Our racks are fed by power strips and uninterruptible supplies that have only C13 outlets, but many of the appliances we connect have Schuko plugs.
We need a short mains adapter cord with an IEC 60320 C14 plug at one end and a CEE 7/3 (Schuko) socket at the other.

1. Volume: 100,000 a year.
2. It carries 10 A continuously at 230 V in dry rooms and warms by no more than 45 K. The supply protects each outlet at 10 A, so no fuse or switch is needed.
3. The plug fits a C13 boss of 23 x 15.8 mm. Its shroud opening is at least 24.25 x 16.3 mm and 17 mm deep. Blades are 2 x 4 mm: line and neutral 14 mm apart and 12 mm long, earth 4 mm off their line and 15 mm long.
4. The socket recess is 38 to 39 mm wide and 17.5 mm deep. It takes CEE 7/4 and 7/7 plugs (pins 4.8 x 19 mm, 19 mm apart; earth strips 32 mm apart) and Europlugs (4 mm pins, sleeved for up to 11 mm).
5. Earth connects first and parts last at both ends. No finger can reach live metal. Bare metal of line, neutral and earth stays 3 mm apart.
6. The socket holds each pin with at least 2 N, presses each earth strip with 5 to 12 N, and releases a Schuko plug at 54 N or less.
7. A 60 N pull on the cord or on any blade does no harm. Neither end can be opened.
8. The plug is at most 32 x 23 mm across, to keep neighbouring outlets free, and is pulled out by hand.
9. The socket end is at most 60 mm across and 100 mm long, and hangs on a 5 mm hook.
10. Overall length is 0.5 to 0.8 m and mass under 200 g. It arrives coiled.

# The design

**A 10 A path between two fixed faces**

Both mating faces are set by their standards, so the work lies behind them. The loads are 10 A without a break, 54 N as an appliance plug comes out, 60 N on the cord or a blade, and a plug pushed in askew.

The cord is bought H05VV-F 3G1.0, 7 mm across. At 0.0195 ohm per metre it loses 10² x 2 x 0.0195 = 3.9 W/m. Its surface is 0.022 m² per metre, so at about 10 W/m²K it runs some 18 K warm. A 0.75 mm² cord would lose a third more, about 24 K. That is also below the 45 K allowed, before joints and contacts add theirs, but the 1.0 mm² cord is a stock 10 A size and leaves more room for the heat of joints and contacts.

**Ends that cannot be opened**

Welded hard shells would need two shells, a cord clamp and a bend sleeve at each end. One soft PVC moulding over the wired parts does the work of all four and fuses with the cord's PVC sheath.

Soft PVC alone cannot hold pins and blades to position, and its melt would fill the spring contacts. Each end therefore gets a hard core of PBT-GF30 V0: a carrier for the blades, and an insert with a cap for the socket.

**Gripping two pin sizes beyond a sleeve**

A Europlug's sleeve reaches 11 mm behind the socket floor, so the contacts pinch at 13 mm. Each is a U of 0.6 mm spring-hard phosphor bronze with jaws 7.6 mm wide and a free gap of 2.6 mm. I estimate 12.4 N/mm per jaw. A 4 mm pin opens each jaw by 0.7 mm, for 9 N; a 4.8 mm pin opens it by 1.1 mm, for 14 N. At the root that is 13.8 N x 13.6 mm / 0.456 mm³ = 410 MPa, against a yield of 550 MPa. A plug pushed sideways until its pins meet their holes opens one jaw by another 0.35 mm, which takes it to about 540 MPa.

The tail that leads to the weld is the narrowest live strip: 0.6 x 3.6 mm, or 2.2 mm² for 10 A.

**Pockets that stay hollow under the melt**

The jaws must move, so the PVC has to stay out at up to 20 MPa. A flat pocket wall 11 mm wide and 1.8 mm thick would see 20 x 11² / (2 x 1.8²) = 370 MPa, far above what PBT-GF30 bears. A round wall of the same thickness sees 20 x 7.55 / 1.8 = 84 MPa, mostly in compression. The pockets are therefore round tubes. A cap with two linked lids is pressed into their mouths and closes to 0.05 mm round each contact's tail.

**Earth to both sides of the plug**

Two separate earth clips would be two parts to place, each held by a single rivet. One bridge of 0.7 mm phosphor bronze carries both clips and lies in a groove, under the reach of the plug. Two copper rivets join it to a brass tag behind the floor, where the earth core is welded. If the rivets squeezed the plastic floor, creep would slacken the earth joint. Brass spacers 1.5 mm long pass through the floor, so that each rivet clamps metal on metal.

The clips stand 30.3 mm apart free and open by 0.8 mm each on strips 32 mm apart. Ramps at 35 degrees lead the strips in. A post behind each clip stops it after about 1.2 mm.

The slots behind clips and posts reach 22.2 mm from the axis, past the nose's 21.75 mm radius. Two bulges, 51 mm over both, close them in.

**Blades that seal their own slots**

A blade folded from strip has a seam that the melt could follow into the shroud. A solid brass blade, cold headed from wire, has none, and gets its flange and crimp barrel in the same piece. The 5 mm flange covers the slot in the carrier and takes the pull: 60 N on about 11 mm² is 5 MPa. Each slot clears its blade by 0.05 mm a side. Only four small ribs grip it, by 0.04 mm, to spare the glass-filled carrier from cracking.

**Keeping a pull off the joints**

The sheath is fused into the socket body over 17 mm and into the plug body over 19 mm. At the socket, 60 N on π x 7 x 17 = 374 mm² is 0.16 MPa. Inside both ends the earth core lies in the longest bow, so it tightens last. The plug's tail has three grooves that let it bend. The socket's neck has two grip flats and a hanging eye whose hole passes a 7 mm round.

**Making 100,000 a year**

- Both bodies are injected round their wired cores, in two mould halves with a slide that forms the mating face. Grooves and eye open along the pull.
- Insert, cap and carrier come from two-plate moulds and have no undercuts.
- Contacts, bridge and tag come from progressive dies; spacers are pierced and blanked. Contacts and tag stay bare for welding. Bridge, spacers and blades are nickel-plated.
- Rivets are cold headed, with a hollow tail to flare.
- Cord and twist tie are bought.

**Order of assembly**

Spacers and bridge go into the insert from the front, tag and contacts from behind. The rivets are put through and flared, and the cap is pressed home. The cord is cut and stripped, its blades are crimped on and pressed into the carrier. The earth core passes under the cap's link, and the three cores are welded to the frame's tails. Then both bodies are moulded, the cord is tested electrically, coiled and tied.

**Check against the brief**

1. Volume: met; every made piece comes from a mould, die or header.
2. Heat: to be tested. The estimate is 18 K for an open cord. Tied in its coil it runs hotter, so the tie must come off before use.
3. Plug face: blades met. The opening is to be tested: it is drawn 24.5 x 16.5 mm at its floor and wider at the mouth, but PVC shrinkage could use up the 0.2 mm to spare. The depth is drawn at 17 mm with nothing to spare, so the mould must allow for shrinkage there too.
4. Socket face: met as drawn, 38.4 mm at the floor and 38.8 mm below the lead-in. Shrinkage and the fit with Europlugs are to be tested.
5. Earth first: met at the plug, by 3 mm. In the socket, earth strips meet the clips 3.6 mm inside the mouth, while pins reach the jaws only with the plug's face 8.7 mm in. Earth leads if the strips start within 5 mm of that face; to be tested with plugs. Finger safety: met, as the contacts lie almost 10 mm behind 5.5 mm holes. Spacing: to be tested. It is drawn 3.06 mm at the closest place, between the flanges of earth and live blades, and tolerances could use up that margin.
6. Forces: to be tested. At a friction of 0.3, a 4 mm pin holds with 5 N and a Schuko plug with (4 x 13.8 + 2 x 8.5) x 0.3 = 22 N. Friction would have to reach 0.75 to pass 54 N. I expect 5 to 10.6 N per clip with the scatter of stamping, so the low end has no margin and the scatter of the bends must be narrowed.
7. Pull: to be tested; the stresses above are low. Closed ends: met.
8. Plug size: met, 28.6 x 20.6 mm. Pulling by hand: to be tested; the grip has finger grooves on both flat faces.
9. Socket end: met, 51 mm across and 85 mm long, with the eye for the hook.
10. Length: met, about 0.7 m. Mass: met, 162 g. Coil: met.

Some weak spots stay open. A plug pushed sideways takes a clip to an estimated 545 MPa and a jaw to 540 MPa, too near yield to rely on. Before release, posts and pin holes must stop the plug sooner, or the springs must be reshaped. A tool could still bend a clip inward for good. The PVC is about 9 mm thick at one place behind the socket floor and may sink there; if moulding trials show it, the insert needs more ribs. There is no shutter, so a thin wire could reach a contact; the buyer must still say whether the rooms call for one. Schuko plugs fit either way round, so polarity is not kept. Nothing in the cord limits a 16 A appliance; that rests on the supply's 10 A protection.

design.py (build123d, millimetres) builds the pieces and their assembly, and ends with product, the parts list, where each made piece names the folder of its shop programs. Its other words: bodies: what moves as one, the first standing still; joins: how the copies of a body hold; flexible: thin and springy; order: each copy with the way it comes from, and how far; show: about six seconds of the product at work; set: formed after fitting; in_place: wound, tied or threaded where it sits; limbs: a latch, tab or flap that bends as part of its piece; yearly: how many are made in a year; spec: the ratings, loads, sizes and flows of such a product; tools: tool points with their payload.

FILE: design.py
"""Adapter cord, IEC 60320 C14 plug to CEE 7/3 (Schuko) socket, 10 A 250 V.

Each end has its own frame: origin in the middle of the mouth, z into the body, y up.
"""
from functools import cache
from math import pi, radians, sqrt, tan

from build123d import *


DRAFT = 0.6  # degrees
PRESS = 0.04  # interference a side, of the blades on their carrier's crush ribs and of the cap in the pockets
GATE_W, GATE_DEPTH, GATE_STUB = 2.5, 1.2, 0.1  # edge gates of the inner mouldings
LEAD_IN = 0.6  # the broken inner edge of both mouths
CORD_D, CORE_D, WIRE_D = 7, 2.4, 1.3  # H05VV-F 3G1.0
SHEATH_WALL, LAY_R, BARE = 0.8, 1.42, 0.8
SHEATH_Z, PLUG_SHEATH_Z = 68, 42  # where the sheath is stripped
CROTCH = 2.5  # the PVC is left out where the cores still lie together

# Socket face: CEE 7/3, for CEE 7/4 and 7/7 plugs and the CEE 7/16 Europlug
RECESS_D, RECESS_DEPTH = 38.4, 17.5  # stays within 38 to 39 where the PVC shrinks freely
PIN_PITCH, PIN_HOLE_D = 19, 5.5
GUIDE_GAP, GUIDE_SLOT, GUIDE_W, GUIDE_Z = 33, 5.5, 21, 2
GUIDE_BEVEL = 1.3  # lets a Europlug's pointed ends pass
CLIP_SLOT_SPAN, CLIP_SLOT_W = 44.4, 6.2

# Socket body
NOSE_R, COLLAR_R, COLLAR_Z, COLLAR_END = 21.75, 24.75, 9, 23
BULGE_SPAN, BULGE_W, BULGE_L = 51, 12, 24
NECK_R, NECK_Z, NECK_END, NECK_TAPER = 21, 28, 53, 1.5
FLAT_X, FLAT_Z = 13, 37
EYE_W, EYE_END = 15, 69
EYE_HOLE = [(17, 55.5), (17, 66), (7, 66), (7, 63)]  # (y, z)
TAIL_R, TAIL_Z, TAIL_END_R, SOCKET_L = 6.5, 63.5, 5.5, 85

# Socket insert and cap
INSERT_R, FLOOR_T, LUG = 20.5, 3.2, (45.4, 8)
FLOOR_BACK = RECESS_DEPTH + FLOOR_T
GROOVE_L, GROOVE_W, GROOVE_DEPTH = 35, 5.4, 1.7  # sinks the whole wide part of the bridge under the floor
CENTRE_HOLE_D = 3
POST, POST_Z = (3.5, 2.7), 4.3  # stops a clip 1.2 out, short of its yield
POCKET_R, POCKET_W, POCKET_END, TUBE_R = 5.5, 7.9, 44.5, 7.8  # round, to bear 20 MPa of melt
SEAT_R, SEAT_DEPTH, CAP_T, LINK_W = 6.6, 3, 1.5, 3
RIM_Z = POCKET_END + SEAT_DEPTH
CAP_BACK = RIM_Z + CAP_T
RIB_T, RIB_PITCH, RIB_GAP, RIB_END, SKIN = 1.8, 7.6, 6.4, 56, 2.7  # ribs core out the neck, under a skin of PVC

# Earth bridge, rivets and tag
BRIDGE_T, BRIDGE_BEND = 0.7, 1.4  # spring-hard CuSn6, which yields at 550 MPa or more
BRIDGE_W, BRIDGE_SPAN, CLIP_W, CLIP_NECK = 5, 34.4, 3.5, (1.2, GROOVE_DEPTH)
CLIP_LEG, CLIP_LEAN, CLIP_RAMP, CLIP_RAMP_ANGLE = 14, 7.2, 4.4, 35
RIVET_PITCH, RIVET_D, RIVET_HOLE_D, RIVET_HEAD = 20, 1.6, 1.7, (3.3, 0.5)
RIVET_BORE, RIVET_BORE_DEPTH, RIVET_FLARE = 1, 0.4, (2.7, 0.3)
SPACER_D, SPACER_T = 4.4, FLOOR_T - GROOVE_DEPTH  # each rivet clamps metal on metal
TAG_T, TAG_BEND, TAG_L, TAG_W, TAG_WAIST, TAG_TAIL = 0.7, 0.7, 27, 4.8, 2.6, 6.5
RIVET_GRIP = BRIDGE_T + SPACER_T + TAG_T
NUGGET = (1.7, 0.5, 3.5)  # a core's strands, compacted and resistance-welded to a tail

# Socket contact, for pins of 4 to 4.8 x 19: each jaw presses with 9 to 14 N, at 13 under the floor, past a Europlug's sleeves
SPRING_T, SPRING_BEND = 0.6, 1.2  # the same bronze as the bridge
JAW_W, JAW_TIP_W, JAW_SPAN, JAW_L, JAW_LEAN, JAW_FLARE, JAW_FLARE_ANGLE = 7.6, 4, 7.6, 14, 9.3, 3.3, 24
EAR_Y, TAIL_Y, TAIL_W, TAIL_L, TAIL_BEND, TAIL_PLAY = 5.5, 5.9, 3.6, 9.5, 1.8, 0.05

# Plug face: IEC 60320 C14 (sheet E), for a C13 boss of 23 x 15.8
INLET, INLET_DEPTH, INLET_BEVEL, INLET_CORNER = (24.5, 16.5), 17, 4.5, 3  # keeps 24.25 x 16.3 where the PVC shrinks freely
BLADE, BLADE_CORNER, BLADE_PITCH, EARTH_OFFSET, BLADE_L, EARTH_L = (2, 4), 0.4, 14, 4, 12, 15
BLADE_NOSE, BLADE_TIP_D = 1.8, 1.2  # a header points the nose to a cone, not a chisel
FLANGE_D, FLANGE_T = 5, 1.2
BARREL_D, BARREL_BORE, BARREL_L, CRIMPED_D = 2.8, 1.5, 4.4, 1  # a seamless tube; its hexagon crimp squeezes 1 mm2 of strands to 0.8

# Plug body
SHROUD, SHROUD_L, SHROUD_BEVEL, SHROUD_CORNER = (28.6, 20.6), 21, 5.8, 3
GRIP_W, GRIP_END_W, GRIP_END, GRIP_CORNER = 27.4, 26, 39, 4.5
RIDGE_Z, RIDGE_PITCH, RIDGE_GROOVE = 32.5, 3.2, (15, 1.8, 0.8)
BOOT_R, BOOT_END_R, BOOT_BLEND, PLUG_L = 8.25, 7.25, 0.8, 61
RING_Z, RING_PITCH, RING_W, RING_ROOT_R = 53, 4.2, 1.6, 5.5

# Blade carrier
CARRIER, CARRIER_CORNER, CARRIER_T, CARRIER_LIP = (23, 16.6), 6.5, 3.5, 1.5
TROUGH, TROUGH_WALL, TROUGH_END, PARTITION_END = (18.6, 10), 1.4, 35, 28
SLOT_PLAY, CRUSH_R = 0.05, 0.2
CARRIER_BACK = INLET_DEPTH + CARRIER_T
BARREL_Z = CARRIER_T + FLANGE_T + 0.5

# Places within each end
PINS = [Pos(0, PIN_PITCH / 2), Rot(Z=180) * Pos(0, PIN_PITCH / 2)]
CONTACTS = [pin * Pos(Z=POCKET_END) for pin in PINS]
RIVETS = [Pos(side * RIVET_PITCH / 2, 0) for side in (1, -1)]
BRIDGE, TAG = Pos(Z=RECESS_DEPTH + GROOVE_DEPTH), Pos(Z=FLOOR_BACK)
RIVET_HEADS = [BRIDGE * place * Pos(Z=-BRIDGE_T) for place in RIVETS]
BLADES = [Pos(side * BLADE_PITCH / 2, -EARTH_OFFSET / 2, INLET_DEPTH) for side in (1, -1)]
EARTH_BLADE = Pos(0, EARTH_OFFSET / 2, INLET_DEPTH)

# Each core: its angle in the sheath, the end of the tail that it is welded to (y points at the tail), and its blade
CONTACT_WELD = Pos(0, -TAIL_Y - SPRING_T / 2, TAIL_L)
CORES = {"line": (120, CONTACTS[0] * CONTACT_WELD, BLADES[0]),
         "neutral": (240, CONTACTS[1] * CONTACT_WELD, BLADES[1]),
         "earth": (0, TAG * Pos(TAG_L / 2 - TAG_T / 2, 0, TAG_TAIL) * Rot(Z=-90), EARTH_BLADE)}
# Spare core lies in bows in the PVC; at both ends earth has the most slack, and is the last to tighten
SOCKET_BOWS = {"line": [(-2.5, 2, 61.5)], "neutral": [(-2.5, -2, 61.5)], "earth": [(2.5, 0, 39), (5.3, 0, 48)]}
PLUG_BOWS = {"line": [], "neutral": [], "earth": [(0, 4.8, 34)]}


def slope(length, angle=DRAFT):
    return length * tan(radians(angle))


def spring_line(t, span, leg, lean, ramp, ramp_angle):
    """Middle line (x, z) of a U whose legs lean in and end in ramps that lead a plug in."""
    root = Vector(span / 2, -t / 2)
    nose = root + Vector(0, -leg).rotate(Axis.Z, -lean)
    tip = nose + Vector(0, -ramp).rotate(Axis.Z, ramp_angle)
    return [(-p.X, p.Y) for p in (tip, nose, root)] + [(p.X, p.Y) for p in (root, nose, tip)]


CLIP_LINE = spring_line(BRIDGE_T, BRIDGE_SPAN, CLIP_LEG, CLIP_LEAN, CLIP_RAMP, CLIP_RAMP_ANGLE)
JAW_LINE = spring_line(SPRING_T, JAW_SPAN, JAW_L, JAW_LEAN, JAW_FLARE, JAW_FLARE_ANGLE)
TAIL_LINE = [(EAR_Y, -SPRING_T / 2), (-TAIL_Y, -SPRING_T / 2), (-TAIL_Y, TAIL_L)]  # (y, z) from a contact's ear to its tail
TAG_LINE = [(-TAG_L / 2, TAG_T / 2), (TAG_L / 2, TAG_T / 2), (TAG_L / 2, TAG_TAIL)]


def strip(line, t, bend):
    """Section of a strip along its middle line; bend is the inside radius."""
    with BuildSketch() as section:
        with BuildLine():
            FilletPolyline(line, radius=bend + t / 2)
        trace(line_width=t)
    return section.sketch


def turned(profile, radii=()):
    """Solid about z from (r, z) corners; radii rounds them in turn."""
    with BuildPart() as part:
        with BuildSketch(Plane.XZ) as section:
            Polygon((0, profile[0][1]), *profile, (0, profile[-1][1]), align=None)
            for corner, radius in zip(profile, radii):
                if radius:
                    fillet(section.vertices().sort_by_distance(corner)[0], radius)
        revolve(axis=Axis.Z)
    return part.part


def flats(start, knee, end, radius):
    """What two opposite grip flats take off a round body; corners are (x, z)."""
    with BuildPart() as part:
        with BuildSketch(Plane.XZ) as section:
            Polygon(start, (BULGE_SPAN, start[1]), (BULGE_SPAN, end[1]), end, knee, align=None)
            fillet(section.vertices().sort_by_distance(knee)[0], radius)
            mirror(about=Plane.YZ)
        extrude(amount=BULGE_SPAN, both=True)
    return part.part


def cord_seat(start, end):
    return Solid.make_cylinder(CORD_D / 2, end - start, Plane.XY.offset(start))


def gate_stub(x, z):
    """Room in the PVC for what is left of an inner moulding's gate."""
    return Pos(x, 0, z - GATE_DEPTH / 2) * Box(2 * GATE_STUB, GATE_W, GATE_DEPTH, mode=Mode.PRIVATE)


def smooth(stations):
    """A way through (point, direction) stations: straight, or two tangent arcs from each to the next."""
    edges = []
    for (p, s), (q, t) in zip(stations, stations[1:]):
        chord = q - p
        ahead = chord.dot(s + t)
        reach = chord.dot(chord) / (ahead + sqrt(ahead ** 2 + 2 * (1 - s.dot(t)) * chord.dot(chord)))
        middle = (p + q + (s - t) * reach) / 2
        straight = chord.normalized() == s == t
        edges += [Edge.make_line(p, q)] if straight else [Edge.make_tangent_arc(p, s, middle), Edge.make_tangent_arc(q, -t, middle)]
    return Wire(edges)


def strand(way, d, bore=0):
    with BuildPart() as part:
        with BuildSketch(Plane(way @ 0, z_dir=way % 0)):
            Circle(d / 2)
            if bore:
                Circle(bore / 2, mode=Mode.SUBTRACT)
        sweep(path=way)
    return part.part


def socket_run(name):
    """Points that a core passes from its weld to the sheath."""
    angle, weld, _ = CORES[name]
    start = (weld * Pos(0, -WIRE_D / 2, 1.5 * BARE)).position
    return [start, *map(Vector, SOCKET_BOWS[name]), Vector(LAY_R, 0, SHEATH_Z).rotate(Axis.Z, angle)]


def plug_run(name):
    """Points that a core passes from its barrel to the sheath."""
    angle, _, blade = CORES[name]
    start = (blade * Pos(Z=BARREL_Z + BARREL_L + BARE)).position
    return [start, *map(Vector, PLUG_BOWS[name]), Vector(0, LAY_R, PLUG_SHEATH_Z).rotate(Axis.Z, -angle)]


def insulated(run):
    return strand(smooth([(point, Vector(0, 0, 1)) for point in run]), CORE_D)


def welded_end(name):
    with BuildPart() as part:
        with Locations((0, 0, BARE / 2)):
            Box(*NUGGET, align=(Align.CENTER, Align.MAX, Align.MAX))
        with Locations((0, -WIRE_D / 2, 1.5 * BARE)):
            Cylinder(WIRE_D / 2, 2 * BARE)
    return CORES[name][1] * part.part


def crimped_end(name):
    with BuildPart() as part:
        Cylinder(CRIMPED_D / 2, BARREL_L, align=(Align.CENTER, Align.CENTER, Align.MIN))
        with Locations((0, 0, BARREL_L + BARE)):
            Cylinder(WIRE_D / 2, 2 * BARE)
    return CORES[name][2] * Pos(Z=BARREL_Z) * part.part


# ---- Socket

@cache
def recess():
    """The room that takes a Schuko plug, with the slots behind the earth clips."""
    with BuildPart() as part:
        with BuildSketch(Plane.XY.offset(RECESS_DEPTH)):
            Circle(RECESS_D / 2)
        extrude(amount=-RECESS_DEPTH, taper=-DRAFT)
        with BuildSketch(Plane.XY.offset(LEAD_IN)):
            Circle(RECESS_D / 2)
        extrude(amount=-LEAD_IN, taper=-45)
        with BuildSketch(Plane.XY.offset(RECESS_DEPTH)):
            Rectangle(CLIP_SLOT_SPAN, CLIP_SLOT_W)
        extrude(amount=-RECESS_DEPTH, taper=-DRAFT)
    return part.part


@cache
def insert_front():
    """Floor, the two slotted guides, and a post behind each clip."""
    floor, height = Plane.XY.offset(RECESS_DEPTH), RECESS_DEPTH - GUIDE_Z
    point = GUIDE_GAP / 2 + GUIDE_BEVEL + GUIDE_SLOT / 2
    with BuildPart() as part:
        with BuildSketch(floor):
            Circle(INSERT_R)
            Rectangle(GUIDE_W, 2 * INSERT_R, mode=Mode.INTERSECT)
            Rectangle(2 * INSERT_R, GUIDE_GAP, mode=Mode.SUBTRACT)
        extrude(amount=-height, taper=DRAFT)
        with BuildSketch(floor):
            Rectangle(GUIDE_SLOT, 2 * INSERT_R)
            RegularPolygon(point, 4)
            Circle(RECESS_D / 2, mode=Mode.INTERSECT)
        extrude(amount=-height, taper=-DRAFT, mode=Mode.SUBTRACT)
        with BuildSketch(floor):
            with PolarLocations(GROOVE_L / 2, 2):
                Rectangle(*POST, align=(Align.MIN, Align.CENTER))
        extrude(amount=POST_Z - RECESS_DEPTH, taper=DRAFT)
        with BuildSketch(floor):
            Circle(INSERT_R)
            RectangleRounded(*LUG, 1)
        extrude(amount=FLOOR_T)
    return part.part


@cache
def frame_back():
    """Outside of insert and cap behind the floor: a tube round each contact, and four rows of ribs."""
    back, r, x = Plane.XY.offset(FLOOR_BACK), NECK_R - SKIN, FLAT_X - SKIN
    with BuildPart() as part:
        with BuildSketch(back):
            with GridLocations(0, RIB_PITCH, 1, 4):
                Rectangle(2 * INSERT_R, RIB_T)
            Rectangle(RIB_GAP, 2 * RIB_PITCH, mode=Mode.SUBTRACT)
        extrude(amount=RIB_END - FLOOR_BACK, taper=DRAFT)
        add(turned([(r, FLOOR_BACK), (r - slope(NECK_END - NECK_Z, NECK_TAPER), NECK_END - SKIN), (x, RIB_END)]), mode=Mode.INTERSECT)
        add(flats((r + 0.5, NECK_Z - SKIN), (x, FLAT_Z - SKIN / 2), (x - 0.5, TAIL_Z), 9), mode=Mode.SUBTRACT)
        with BuildSketch(back):
            with Locations(*PINS):
                Circle(TUBE_R)
        extrude(amount=CAP_BACK - FLOOR_BACK, taper=DRAFT)
    return part.part


def seat(grow):
    """Outline of a pocket's mouth, flat where the contact's tail rises."""
    with BuildSketch() as outline:
        Circle(SEAT_R + grow)
        split(bisect_by=Plane.XZ.offset(TAIL_Y + SPRING_T / 2 + TAIL_PLAY + grow), keep=Keep.BOTTOM)
    return outline.sketch


@cache
def make_socket_insert():
    floor, back, rim = (Plane.XY.offset(z) for z in (RECESS_DEPTH, FLOOR_BACK, RIM_Z))
    with BuildPart() as part:
        add(frame_back())
        split(bisect_by=rim, keep=Keep.BOTTOM)
        add(insert_front())
        with BuildSketch(back):  # contact pockets; their flats are ledges for ear and tail
            with Locations(*PINS):
                Circle(POCKET_R)
            with Locations(*PINS):
                Rectangle(2 * TUBE_R, POCKET_W, mode=Mode.INTERSECT)
        extrude(amount=POCKET_END - FLOOR_BACK, taper=-DRAFT, mode=Mode.SUBTRACT)
        with BuildSketch(rim):  # seats for the cap
            with Locations(*PINS):
                add(seat(0))
        extrude(amount=-SEAT_DEPTH - SPRING_T, mode=Mode.SUBTRACT)
        with BuildSketch(floor):
            Rectangle(GROOVE_L, GROOVE_W)
        extrude(amount=GROOVE_DEPTH, mode=Mode.SUBTRACT)
        with BuildSketch(floor):
            with Locations(*PINS):
                Circle(PIN_HOLE_D / 2)
            with Locations(*RIVETS):
                Circle(SPACER_D / 2 + 0.05)
        extrude(amount=FLOOR_T, mode=Mode.SUBTRACT)
    return part.part


@cache
def tail():
    """A contact's ear and tail."""
    with BuildPart() as part:
        with BuildSketch(Plane.YZ):
            add(strip(TAIL_LINE, SPRING_T, TAIL_BEND))
        extrude(amount=TAIL_W / 2, both=True)
    return part.part


@cache
def cap_top():
    """The cap behind the pockets' rims; a link joins its two lids and hems the earth core in."""
    rim = Plane.XY.offset(RIM_Z)
    with BuildPart() as part:
        add(frame_back())
        split(bisect_by=rim)
        with BuildSketch(rim):
            with Locations((part.part.bounding_box().max.X, 0)):
                Rectangle(LINK_W, RIB_PITCH, align=(Align.MAX, Align.CENTER))
        extrude(amount=CAP_T)
    return part.part


@cache
def make_socket_cap():  # shuts both pockets, close round the tails; the melt presses it home
    rim = Plane.XY.offset(RIM_Z)
    with BuildPart() as part:
        with BuildSketch(rim):
            with Locations(*PINS):
                add(seat(PRESS))
        extrude(amount=TAIL_PLAY - SEAT_DEPTH)
        chamfer(part.edges().group_by(Axis.Z)[0], 0.3)
        add(cap_top())
        with BuildSketch(Plane.XY.offset(POCKET_END)):  # notches, which follow the tails' bends
            Rectangle(TAIL_W + 2 * TAIL_PLAY, PIN_PITCH - 2 * TAIL_Y + SPRING_T + 2 * TAIL_PLAY)
        extrude(amount=TAIL_L, mode=Mode.SUBTRACT)
        fillet(part.edges().filter_by(Axis.X).group_by(Axis.Z)[0].sort_by(SortBy.LENGTH)[-2:], TAIL_BEND)
    return part.part


@cache
def socket_outside():
    """Nose, collar, neck with two grip flats, and tail; a bulge behind each clip, and a hanging eye."""
    neck_end_r, eye_r = (NECK_R - slope(z - NECK_Z, NECK_TAPER) for z in (NECK_END, EYE_END))
    front = [(NOSE_R, 0), (NOSE_R, COLLAR_Z - 0.3), (COLLAR_R, COLLAR_Z), (COLLAR_R, COLLAR_END), (NECK_R, NECK_Z)]
    front_radii = [0.6, 0.4, 1, 1, 4]
    with BuildPart() as eye:
        add(turned([(NECK_R, NECK_Z), (eye_r, EYE_END - 1), (1, EYE_END + 1)], [0, 3]))
        Box(EYE_W, COLLAR_R, 2 * SOCKET_L, align=(Align.CENTER, Align.MIN, Align.MIN), mode=Mode.INTERSECT)
        fillet([e for e in eye.edges() if abs(e.center().X) > EYE_W / 2 - 0.1 and e.center().Y > 1
                and e.center().Z > NECK_Z + 1], 1)
    with BuildPart() as bulges:
        with BuildSketch(Plane.YZ):
            Rectangle(BULGE_W + 2 * slope(BULGE_SPAN / 2, 1), 2 * BULGE_L + 2 * slope(BULGE_SPAN / 2, 1))
        extrude(amount=BULGE_SPAN / 2, both=True, taper=1)
        split(bisect_by=Plane.XY)
        fillet([e for e in bulges.edges() if abs(e.center().X) > 1], 0.8)
    with BuildPart() as part:
        add(turned(front + [(neck_end_r, NECK_END), (TAIL_R, TAIL_Z), (TAIL_END_R, SOCKET_L - 0.3), (CORD_D / 2, SOCKET_L)],
                   front_radii + [2, 2, 1]))
        add(flats((COLLAR_R + 0.5, COLLAR_END), (FLAT_X, FLAT_Z), (FLAT_X - 0.5, TAIL_Z), 9), mode=Mode.SUBTRACT)
        fillet(part.edges(Select.NEW), 1.2)
        add([eye.part, bulges.part])
        with BuildSketch(Plane.YZ) as hole:  # hanging hole
            Polygon(*EYE_HOLE, align=None)
            fillet(hole.vertices(), 1.5)
        extrude(amount=EYE_W, both=True, taper=-1, mode=Mode.SUBTRACT)
    return part.part


@cache
def socket_inserts():
    """What the socket body is moulded over; it embeds tails, welds and cores."""
    slots = Pos(Z=RIM_Z) * extrude(Rectangle(TAIL_W + 2 * TAIL_PLAY, PIN_PITCH - 2 * TAIL_Y - SPRING_T - 2 * TAIL_PLAY), CAP_T)
    flare = extrude(Circle(RIVET_FLARE[0] / 2), TAG_T + RIVET_FLARE[1])
    stubs = gate_stub(LUG[0] / 2, FLOOR_BACK), gate_stub(cap_top().bounding_box().max.X, RIM_Z + GATE_DEPTH)
    return [insert_front(), frame_back() - slots, cap_top() - slots, *stubs, TAG * make_earth_tag(),
            *(TAG * place * flare for place in RIVETS), *(place * tail() for place in CONTACTS),
            *map(welded_end, CORES), *(insulated(socket_run(name)) for name in CORES), cord_seat(SHEATH_Z - CROTCH, SOCKET_L)]


@cache
def make_socket_body():
    rooms = [recess(), *socket_inserts()]
    with BuildPart() as part:
        add(socket_outside())
        for room in rooms:
            add(room, mode=Mode.SUBTRACT)
    return part.part


@cache
def make_earth_bridge():
    with BuildPart() as part:
        with BuildSketch(Plane.XZ):
            add(strip(CLIP_LINE, BRIDGE_T, BRIDGE_BEND))
        extrude(amount=BRIDGE_W / 2, both=True)
        with BuildSketch(Plane.YZ):  # the clips are narrower, to enter the plug's earth grooves
            Polygon((BRIDGE_W / 2, -CLIP_NECK[0]), (CLIP_W / 2, -CLIP_NECK[1]), (CLIP_W / 2, -FLOOR_BACK),
                    (BRIDGE_W / 2, -FLOOR_BACK), align=None)
            mirror(about=Plane.YZ)
        extrude(amount=RECESS_D, both=True, mode=Mode.SUBTRACT)
        Hole(CENTRE_HOLE_D / 2)
        with Locations(*RIVETS):
            Hole(RIVET_HOLE_D / 2)
    return part.part


def rivet_profile(*tail):
    """(r, z) round a semi-tubular rivet whose head bears on z = 0."""
    (head_d, head_h), floor = RIVET_HEAD, RIVET_GRIP - RIVET_BORE_DEPTH
    return [(0, -head_h), (head_d / 2 - 0.2, -head_h), (head_d / 2, 0.2 - head_h), (head_d / 2, 0), (RIVET_D / 2, 0),
            *tail, (RIVET_BORE / 2, tail[-1][1]), (RIVET_BORE / 2, floor), (0, floor)]


@cache
def make_rivet():
    r, end = RIVET_FLARE[0] / 2, RIVET_GRIP + RIVET_FLARE[1]
    with BuildPart() as part:
        with BuildSketch(Plane.XZ):
            Polygon(*rivet_profile((RIVET_D / 2, RIVET_GRIP), (r, RIVET_GRIP), (r, end)), align=None)
        revolve(axis=Axis.Z)
    return part.part


@cache
def make_spacer():
    with BuildPart() as part:
        with BuildSketch():
            Circle(SPACER_D / 2)
            Circle(RIVET_HOLE_D / 2, mode=Mode.SUBTRACT)
        extrude(amount=SPACER_T)
    return part.part

@cache
def make_earth_tag():
    with BuildPart() as part:
        with BuildSketch(Plane.XZ):
            add(strip(TAG_LINE, TAG_T, TAG_BEND))
        extrude(amount=TAG_W / 2, both=True)
        with Locations(*PINS):  # the waist passes between the pockets
            Hole((PIN_PITCH - TAG_WAIST) / 2)
        with Locations(*RIVETS):
            Hole(RIVET_HOLE_D / 2)
    return part.part


@cache
def make_socket_contact():
    (_, nose_z), (_, tip_z) = JAW_LINE[-2:]
    with BuildPart() as part:
        with BuildSketch(Plane.XZ):
            add(strip(JAW_LINE, SPRING_T, SPRING_BEND))
        extrude(amount=JAW_W / 2, both=True)
        with BuildSketch(Plane.YZ):  # the flares taper, to swing in the round pocket
            Polygon((JAW_W / 2, nose_z), (JAW_TIP_W / 2, tip_z), (JAW_TIP_W / 2, tip_z - 1), (JAW_W / 2, tip_z - 1), align=None)
            mirror(about=Plane.YZ)
        extrude(amount=JAW_SPAN, both=True, mode=Mode.SUBTRACT)
        add(tail())
    return part.part


# ---- Plug

def rounded(inset):
    """Outline of the carrier."""
    return RectangleRounded(CARRIER[0] - 2 * inset, CARRIER[1] - 2 * inset, CARRIER_CORNER - inset)


def blade_section(inset):
    with BuildSketch() as outline:
        RectangleRounded(BLADE[0] - 2 * inset, BLADE[1] - 2 * inset, BLADE_CORNER - inset)
    return outline.sketch


@cache
def inlet():
    """The room that takes the C13 boss."""
    with BuildPart() as part:
        with BuildSketch(Plane.XY.offset(INLET_DEPTH)) as outline:
            Rectangle(*INLET)
            chamfer(outline.vertices().group_by(Axis.Y)[-1], INLET_BEVEL)
            fillet(outline.vertices().group_by(Axis.Y)[0], INLET_CORNER)
            fillet([v for v in outline.vertices() if v.Y > 0], 0.8)
        extrude(amount=-INLET_DEPTH, taper=-DRAFT)
        with BuildSketch(Plane.XY.offset(LEAD_IN)):
            add(outline.sketch_local)
        extrude(amount=-LEAD_IN, taper=-45)
    return part.part


@cache
def carrier_outside():
    """Stepped plate, and a trough round line and neutral that parts the crimps and keeps the cores off the grip's faces."""
    (width, height), wall = TROUGH, TROUGH_WALL
    with BuildPart() as part:
        with BuildSketch(Plane((0, -EARTH_OFFSET / 2, CARRIER_BACK))):
            Rectangle(width, height)
            with Locations((0, wall)):
                Rectangle(BLADE_PITCH / 2 - wall, height, mode=Mode.SUBTRACT)
            with PolarLocations((BLADE_PITCH / 2 + wall) / 2, 2):
                Rectangle(width, height - 2 * wall, align=(Align.MIN, Align.CENTER), mode=Mode.SUBTRACT)
        extrude(amount=TROUGH_END - CARRIER_BACK, taper=DRAFT)
        with BuildSketch(Plane((0, -EARTH_OFFSET / 2, PARTITION_END))):  # the cores cross the partitions here
            Rectangle(width, height - 2 * wall + 2 * slope(PARTITION_END - CARRIER_BACK))
        extrude(amount=TROUGH_END - PARTITION_END, taper=-DRAFT, mode=Mode.SUBTRACT)
        with BuildSketch(Plane.XY.offset(INLET_DEPTH)):
            rounded(CARRIER_LIP)
        extrude(amount=CARRIER_LIP)
        with BuildSketch(Plane.XY.offset(INLET_DEPTH + CARRIER_LIP)):
            rounded(0)
        extrude(amount=CARRIER_T - CARRIER_LIP)
    return part.part


@cache
def make_blade_carrier():
    with BuildSketch() as slot:  # clears its blade, and grips it by a crush rib on each side; the flange covers the gap
        add(blade_section(-SLOT_PLAY))
        for size, angle in zip(BLADE, (0, 90)):
            with PolarLocations(size / 2 - PRESS + CRUSH_R, 2, angle):
                Circle(CRUSH_R, mode=Mode.SUBTRACT)
    with BuildPart() as part:
        add(carrier_outside())
        for place in (*BLADES, EARTH_BLADE):
            extrude(place * slot.sketch, amount=CARRIER_T, mode=Mode.SUBTRACT)
    return part.part


@cache
def plug_outside():
    """Keyed shroud, grip and grooved tail."""
    x, y = SHROUD[0] / 2, SHROUD[1] / 2
    side = [(x - SHROUD_CORNER, -y), (x - slope(y - SHROUD_CORNER, 1), SHROUD_CORNER - y), (x, 0),
            (x - slope(y - SHROUD_BEVEL, 1), y - SHROUD_BEVEL), (x - SHROUD_BEVEL, y)]
    with BuildPart() as grip:
        with BuildSketch(Plane.XZ):
            Polygon((GRIP_W / 2, SHROUD_L), (GRIP_END_W / 2, GRIP_END), (-GRIP_END_W / 2, GRIP_END), (-GRIP_W / 2, SHROUD_L), align=None)
        extrude(amount=SHROUD[1] / 2, both=True, taper=1)
        fillet([e for e in grip.edges() if abs(e.center().X) > 1 and abs(e.center().Y) > SHROUD[1] / 2 - 0.1], GRIP_CORNER)
        fillet([e for e in grip.edges() if e.center().Z > GRIP_END - 0.5 and abs(e.center().Y) > 1], 0.8)
    with BuildPart() as part:
        with BuildSketch() as outline:  # shroud; its sides lean in from the parting line
            Polygon(*side, *[(-u, v) for u, v in reversed(side)], align=None)
            fillet([v for v in outline.vertices() if abs(v.Y) > 1], 1.5)
        extrude(amount=SHROUD_L + 0.4)
        fillet(part.edges().group_by(Axis.Z)[0], 0.6)
        add(grip.part)
        add(turned([(BOOT_R + BOOT_BLEND + 0.5, GRIP_END - 0.5), (BOOT_R, GRIP_END + BOOT_BLEND),
                    (BOOT_END_R, PLUG_L - 0.4), (CORD_D / 2, PLUG_L)], [0, 2, 1]))
        with BuildSketch(Plane.XZ):  # grooves that let the tail bend
            with Locations((RING_ROOT_R, RING_Z)), GridLocations(0, RING_PITCH, 1, 3):
                Polygon((0, -RING_W / 3), (3, -RING_W * 0.6), (3, RING_W * 0.6), (0, RING_W / 3), align=None)
        revolve(axis=Axis.Z, mode=Mode.SUBTRACT)
        for up in (1, -1):  # finger grooves
            with BuildSketch(Plane((0, up * y, RIDGE_Z), (1, 0, 0), (0, -up, 0))):
                with GridLocations(0, RIDGE_PITCH, 1, 3):
                    RectangleRounded(*RIDGE_GROOVE[:2], 0.5)
            extrude(amount=RIDGE_GROOVE[2], taper=10, mode=Mode.SUBTRACT)
    return part.part


@cache
def plug_inserts():
    """What the plug body is moulded over; it embeds flanges, crimps and cores."""
    return [carrier_outside(), gate_stub(CARRIER[0] / 2, CARRIER_BACK), *(place * make_blade() for place in BLADES),
            EARTH_BLADE * make_earth_blade(), *map(crimped_end, CORES), *(insulated(plug_run(name)) for name in CORES),
            cord_seat(PLUG_SHEATH_Z - CROTCH, PLUG_L)]


@cache
def make_plug_body():
    rooms = [inlet(), *plug_inserts()]
    with BuildPart() as part:
        add(plug_outside())
        for room in rooms:
            add(room, mode=Mode.SUBTRACT)
    return part.part


def blade_profile(length):
    """(r, z) round a blade with its barrel open, before the flats; z = 0 is the floor of the shroud."""
    r, back, end = BLADE[1] / 2 + BLADE_CORNER / 2, CARRIER_T + FLANGE_T, BARREL_Z + BARREL_L
    return [(0, -length), (BLADE_TIP_D / 2, -length), (r, BLADE_NOSE - length), (r, CARRIER_T), (FLANGE_D / 2, CARRIER_T),
            (FLANGE_D / 2, back), (BARREL_D / 2, back), (BARREL_D / 2, end), (BARREL_BORE / 2, end), (BARREL_BORE / 2, BARREL_Z), (0, BARREL_Z)]


@cache
def make_blade(length=BLADE_L, crimped=True):
    """Solid pin with a flange behind the carrier, and a barrel."""
    crimp_area = pi / 4 * (BARREL_D ** 2 - BARREL_BORE ** 2 + CRIMPED_D ** 2)
    with BuildPart() as part:
        with BuildSketch(Plane.XZ):
            Polygon(*blade_profile(length), align=None)
        revolve(axis=Axis.Z)
        with BuildSketch(Plane.XY.offset(CARRIER_T)):  # flats
            Circle(FLANGE_D)
            add(blade_section(0), mode=Mode.SUBTRACT)
        extrude(amount=-CARRIER_T - length, mode=Mode.SUBTRACT)
        if crimped:
            split(bisect_by=Plane.XY.offset(BARREL_Z), keep=Keep.BOTTOM)
            with BuildSketch(Plane.XY.offset(BARREL_Z)):
                RegularPolygon(sqrt(crimp_area / (1.5 * sqrt(3))), 6)
                Circle(CRIMPED_D / 2, mode=Mode.SUBTRACT)
            extrude(amount=BARREL_L)
    return part.part


def make_earth_blade(crimped=True):
    return make_blade(EARTH_L, crimped)


# ---- The cord as it lies

def lying(at, yaw, roll):
    return Pos(*at) * Rot(Z=yaw) * Rot(Y=roll) * Plane((0, 0, 0), (-1, 0, 0), (0, 1, 0)).location


SOCKET = lying((0, 0, COLLAR_R), -5.8, -7)
PLUG = lying((84, 15, 12.05), 13.5, 10)
# The cord's middle line from socket to plug
LOOPS = [(16, 95, 20), (30, 105, 13), (57.5, 119, 8.5), (73, 127, 12.5), (85, 138, 32), (81.5, 142, 44), (66.5, 142, 55),
         (50.5, 135, 46.5), (30, 122, 24), (15, 118, 7.5), (-16, 116, 5), (-50, 105, 3.7), (-73, 120, 3.7), (-59, 152, 3.7),
         (-21, 163, 6.5), (1, 138, 15), (14, 117, 21), (29, 107, 21), (48, 97, 20), (62, 86, 15.5)]
SOCKET_IN, PLUG_IN = Plane(SOCKET).z_dir, Plane(PLUG).z_dir
TIE = Pos(25, 105, 23) * Rot(Z=8) * Rot(Y=-30) * Rot(X=50)
TIE_D, TWIST_R, TWIST_RISE = 1.5, 1.1, 1.6
TIE_LOOP = [(4.7, -1.3), (7.4, -5.5), (10, -15), (7.2, -19), (2.3, -18.9),
            (-11.7, -13.9), (-14.1, -9.7), (-13, -4.8), (-9.8, -1), (-4.9, -0.1)]
TIE_ENDS = [(5, -0.5, 6.5), (9, -4.5, 5), (11, -9, 3)], [(-4.5, 0, 5.5), (-7, 1, 2)]


def along(place, z):
    return (place * Pos(Z=z)).position


@cache
def lay(steps=50):
    """Planes across the cord whose x follows the earth core, which twists to lie on top in the plug."""
    start, end = along(SOCKET, SOCKET_L), along(PLUG, PLUG_L)
    free = Edge.make_spline([start, *map(Vector, LOOPS), end], tangents=[SOCKET_IN, -PLUG_IN], scale=False)
    planes = [Plane(SOCKET * Pos(Z=SHEATH_Z))]
    for at, way in [(free @ (k / steps), free % (k / steps)) for k in range(steps + 1)] + [(along(PLUG, PLUG_SHEATH_Z), -PLUG_IN)]:
        side = planes[-1].x_dir
        planes.append(Plane(at, side - way * side.dot(way), way))
    twist = planes[-1].x_dir.get_signed_angle(Plane(PLUG).y_dir, -PLUG_IN)
    return [Plane(plane.location * Rot(Z=twist * k / (len(planes) - 1))) for k, plane in enumerate(planes)]


def make_cord():
    """The sheath of the cord."""
    return strand(smooth([(plane.origin, plane.z_dir) for plane in lay()]), CORD_D, CORD_D - 2 * SHEATH_WALL)


@cache
def make_core(name):
    """An insulated core, welded in the socket and crimped in the plug."""
    inside = [(plane.from_local_coords(Vector(LAY_R, 0).rotate(Axis.Z, CORES[name][0])), plane.z_dir) for plane in lay()]
    socket = [(Plane(SOCKET).from_local_coords(point), SOCKET_IN) for point in socket_run(name)[:-1]]
    plug = [(Plane(PLUG).from_local_coords(point), -PLUG_IN) for point in plug_run(name)[-2::-1]]
    ends = [SOCKET * welded_end(name), PLUG * crimped_end(name)]
    with BuildPart() as part:
        add(strand(smooth(socket + inside + plug), CORE_D))
        add(ends)
    return part.part


def make_twist_tie():
    """One turn round the three strands; its ends are twisted together."""
    right, left = ([Vector(0, side * TWIST_R, (k + 1) * TWIST_RISE).rotate(Axis.Z, 90 * k) for k in range(4)] for side in (1, -1))
    points = [*map(Vector, TIE_ENDS[0][::-1]), *right[::-1], *(Vector(0, *p) for p in TIE_LOOP), *left, *map(Vector, TIE_ENDS[1])]
    wire = Edge.make_spline(points)
    return strand(smooth([(wire @ (k / 50), wire % (k / 50)) for k in range(51)]), TIE_D)


if __name__ == "__main__":
    assembly = Compound(children=[
        SOCKET * make_socket_body(),  # Socket body-1
        SOCKET * make_socket_insert(),  # Socket insert-1
        SOCKET * make_socket_cap(),  # Socket cap-1
        SOCKET * BRIDGE * make_earth_bridge(),  # Earth bridge-1
        *[SOCKET * place * make_rivet() for place in RIVET_HEADS],  # Rivet
        *[SOCKET * BRIDGE * place * make_spacer() for place in RIVETS],  # Spacer
        SOCKET * TAG * make_earth_tag(),  # Earth tag-1
        *[SOCKET * place * make_socket_contact() for place in CONTACTS],  # Socket contact
        PLUG * make_plug_body(),  # Plug body-1
        PLUG * make_blade_carrier(),  # Blade carrier-1
        *[PLUG * place * make_blade() for place in BLADES],  # Blade
        PLUG * EARTH_BLADE * make_earth_blade(),  # Earth blade-1
        Pos() * make_cord(),  # Cord-1
        Pos() * make_core("line"),  # Line core-1
        Pos() * make_core("neutral"),  # Neutral core-1
        Pos() * make_core("earth"),  # Earth core-1
        TIE * make_twist_tie(),  # Twist tie-1
    ])


def spring_limbs(name, copy, place, line, opens):
    """Both legs of a spring U bend outward about their roots, just past the bends."""
    root, nose, tip = (Vector(x, 0, z) for x, z in line[3:])
    at = root + (nose - root).normalized() * 1.8
    return [{"name": f"{name} {k}", "of": copy, "range": [0, opens],
             "box": [[min(side, side * 2 * root.X), -JAW_W, tip.Z - 1], [max(side, side * 2 * root.X), JAW_W, at.Z]],
             "at": list((place * Pos(side * at.X, 0, at.Z)).position), "axis": list(Plane(place).y_dir * -side)}
            for k, side in ((1, 1), (2, -1))]


CLIP_OPENS, JAW_OPENS = 4, 5.3  # degrees, on earth strips 32 apart and on pins of 4.8
CLIPS = spring_limbs("earth clip", "Earth bridge-1", SOCKET * BRIDGE, CLIP_LINE, CLIP_OPENS)
JAWS = [*spring_limbs("line jaw", "Socket contact-1", SOCKET * CONTACTS[0], JAW_LINE, JAW_OPENS),
        *spring_limbs("neutral jaw", "Socket contact-2", SOCKET * CONTACTS[1], JAW_LINE, JAW_OPENS)]
BLADE_COPIES = ["Blade-1", "Blade-2", "Earth blade-1"]
TAIL_COPIES = ["Socket contact-1", "Socket contact-2", "Earth tag-1"]
CORE_COPIES = ["Line core-1", "Neutral core-1", "Earth core-1"]
CORD = {"bought": "mains cord H05VV-F 3G1.0, 300/500 V, 10 A", "flexible": True}
PVC = {"material": "PVC", "finish": "#2e2e32 plastic"}  # a plasticised, flame-retardant grade
BRASS = {"material": "brass C260", "finish": "nickel"}
PBT = {"material": "PBT-GF30 V0", "finish": "#26262a plastic"}

product = {
    "name": "C14 to Schuko socket adapter cord",
    "yearly": 100000,
    "pieces": {
        "Socket body": {"folder": "socket_body", **PVC},
        "Socket insert": {"folder": "socket_insert", **PBT},
        "Socket cap": {"folder": "socket_cap", **PBT},
        "Earth bridge": {"folder": "earth_bridge", "material": "phosphor bronze", "finish": "nickel"},
        "Rivet": {"folder": "rivet", "material": "copper", "finish": "copper", "set": True},
        "Spacer": {"folder": "spacer", **BRASS},
        "Earth tag": {"folder": "earth_tag", "material": "brass C260", "finish": "brass"},
        "Socket contact": {"folder": "socket_contact", "material": "phosphor bronze", "finish": "bronze"},
        "Plug body": {"folder": "plug_body", **PVC},
        "Blade carrier": {"folder": "blade_carrier", **PBT},
        "Blade": {"folder": "blade", **BRASS, "set": True},
        "Earth blade": {"folder": "earth_blade", **BRASS, "set": True},
        "Cord": {**CORD, **PVC, "grams": 18},
        "Line core": {**CORD, "material": "copper", "finish": "brown plastic", "grams": 9},
        "Neutral core": {**CORD, "material": "copper", "finish": "blue plastic", "grams": 9},
        "Earth core": {**CORD, "material": "copper", "finish": "green plastic", "grams": 9},
        "Twist tie": {"bought": "twist tie, PVC-coated steel wire", "material": "PVC", "finish": "black plastic", "grams": 0.3, "flexible": True},
    },
    "bodies": {"cord": []},  # the two ends move freely on the cord
    "joins": [
        ["Rivet-1", "Earth tag-1", "stake"], ["Rivet-2", "Earth tag-1", "stake"],
        ["Socket cap-1", "Socket insert-1", "press"],
        *[[blade, "Blade carrier-1", "press"] for blade in BLADE_COPIES],
        *[[terminal, core, "weld"] for terminal, core in zip(TAIL_COPIES, CORE_COPIES)],
        *[[blade, core, "crimp"] for blade, core in zip(BLADE_COPIES, CORE_COPIES)],
        *[["Socket body-1", copy, "overmould"]
          for copy in ("Socket insert-1", "Socket cap-1", "Rivet-1", "Rivet-2", *TAIL_COPIES, *CORE_COPIES, "Cord-1")],
        *[["Plug body-1", copy, "overmould"] for copy in ("Blade carrier-1", *BLADE_COPIES, *CORE_COPIES, "Cord-1")],
        ["Twist tie-1", "Cord-1", "tie"],
    ],
    "limbs": CLIPS + JAWS,
    "order": [  # the cord is looped last
        {"group": "socket frame", "steps": [
            {"put": ["Socket insert-1"]},
            {"put": ["Spacer-1", "Spacer-2"], "from": list(-SOCKET_IN), "travel": 25},
            {"put": ["Earth bridge-1"], "from": list(-SOCKET_IN), "travel": 25},
            {"put": TAIL_COPIES, "from": list(SOCKET_IN), "travel": 30},
            {"put": ["Rivet-1", "Rivet-2"], "from": list(-SOCKET_IN), "travel": 25},
            {"put": ["Socket cap-1"], "from": list(SOCKET_IN), "travel": 12}]},
        {"put": ["Cord-1", *CORE_COPIES]},
        {"put": BLADE_COPIES, "from": list(-PLUG_IN), "travel": 6},
        {"put": ["Blade carrier-1"], "from": list(-PLUG_IN), "travel": 35},
        {"put": ["@socket frame"], "from": list(-SOCKET_IN), "travel": 35},
        {"put": ["Socket body-1"], "from": list(SOCKET_IN), "travel": 85},
        {"put": ["Plug body-1"], "from": list(PLUG_IN), "travel": 60},
        {"put": ["Twist tie-1"], "in_place": "tied"},
    ],
    "show": [
        {"move": {limb["name"]: CLIP_OPENS for limb in CLIPS}, "seconds": 1.5},
        {"move": {limb["name"]: JAW_OPENS for limb in JAWS}, "seconds": 1.5},
        {"move": {limb["name"]: 0 for limb in JAWS}, "seconds": 1.5},
        {"move": {limb["name"]: 0 for limb in CLIPS}, "seconds": 1.5},
    ],
    "spec": {
        "volts": 230, "watts": 2300, "ip": 20, "grams": 162,  # the watts are passed on; the cord itself loses about 2.6
        "mates": [["Plug body-1", "C14"], ["Socket body-1", "CEE 7/3"]],
        "loads": [*({"on": blade, "newtons": 60, "way": list(-PLUG_IN)} for blade in BLADE_COPIES),  # pull test
                  {"on": "Socket insert-1", "newtons": 54, "way": list(-SOCKET_IN)}],  # a Schuko plug is pulled out
        "swap": {"pull": list(PLUG_IN), "grip": "Plug body-1", "tools": False},  # no latch: the outlet's springs hold the blades
        "amps": {copy: 10 for copy in ("Blade-1", "Blade-2", "Socket contact-1", "Socket contact-2")},
        "live": {"Socket contact-1": 230, "Socket contact-2": 230},  # either may be line; the blades are live only inside an outlet
    },
}
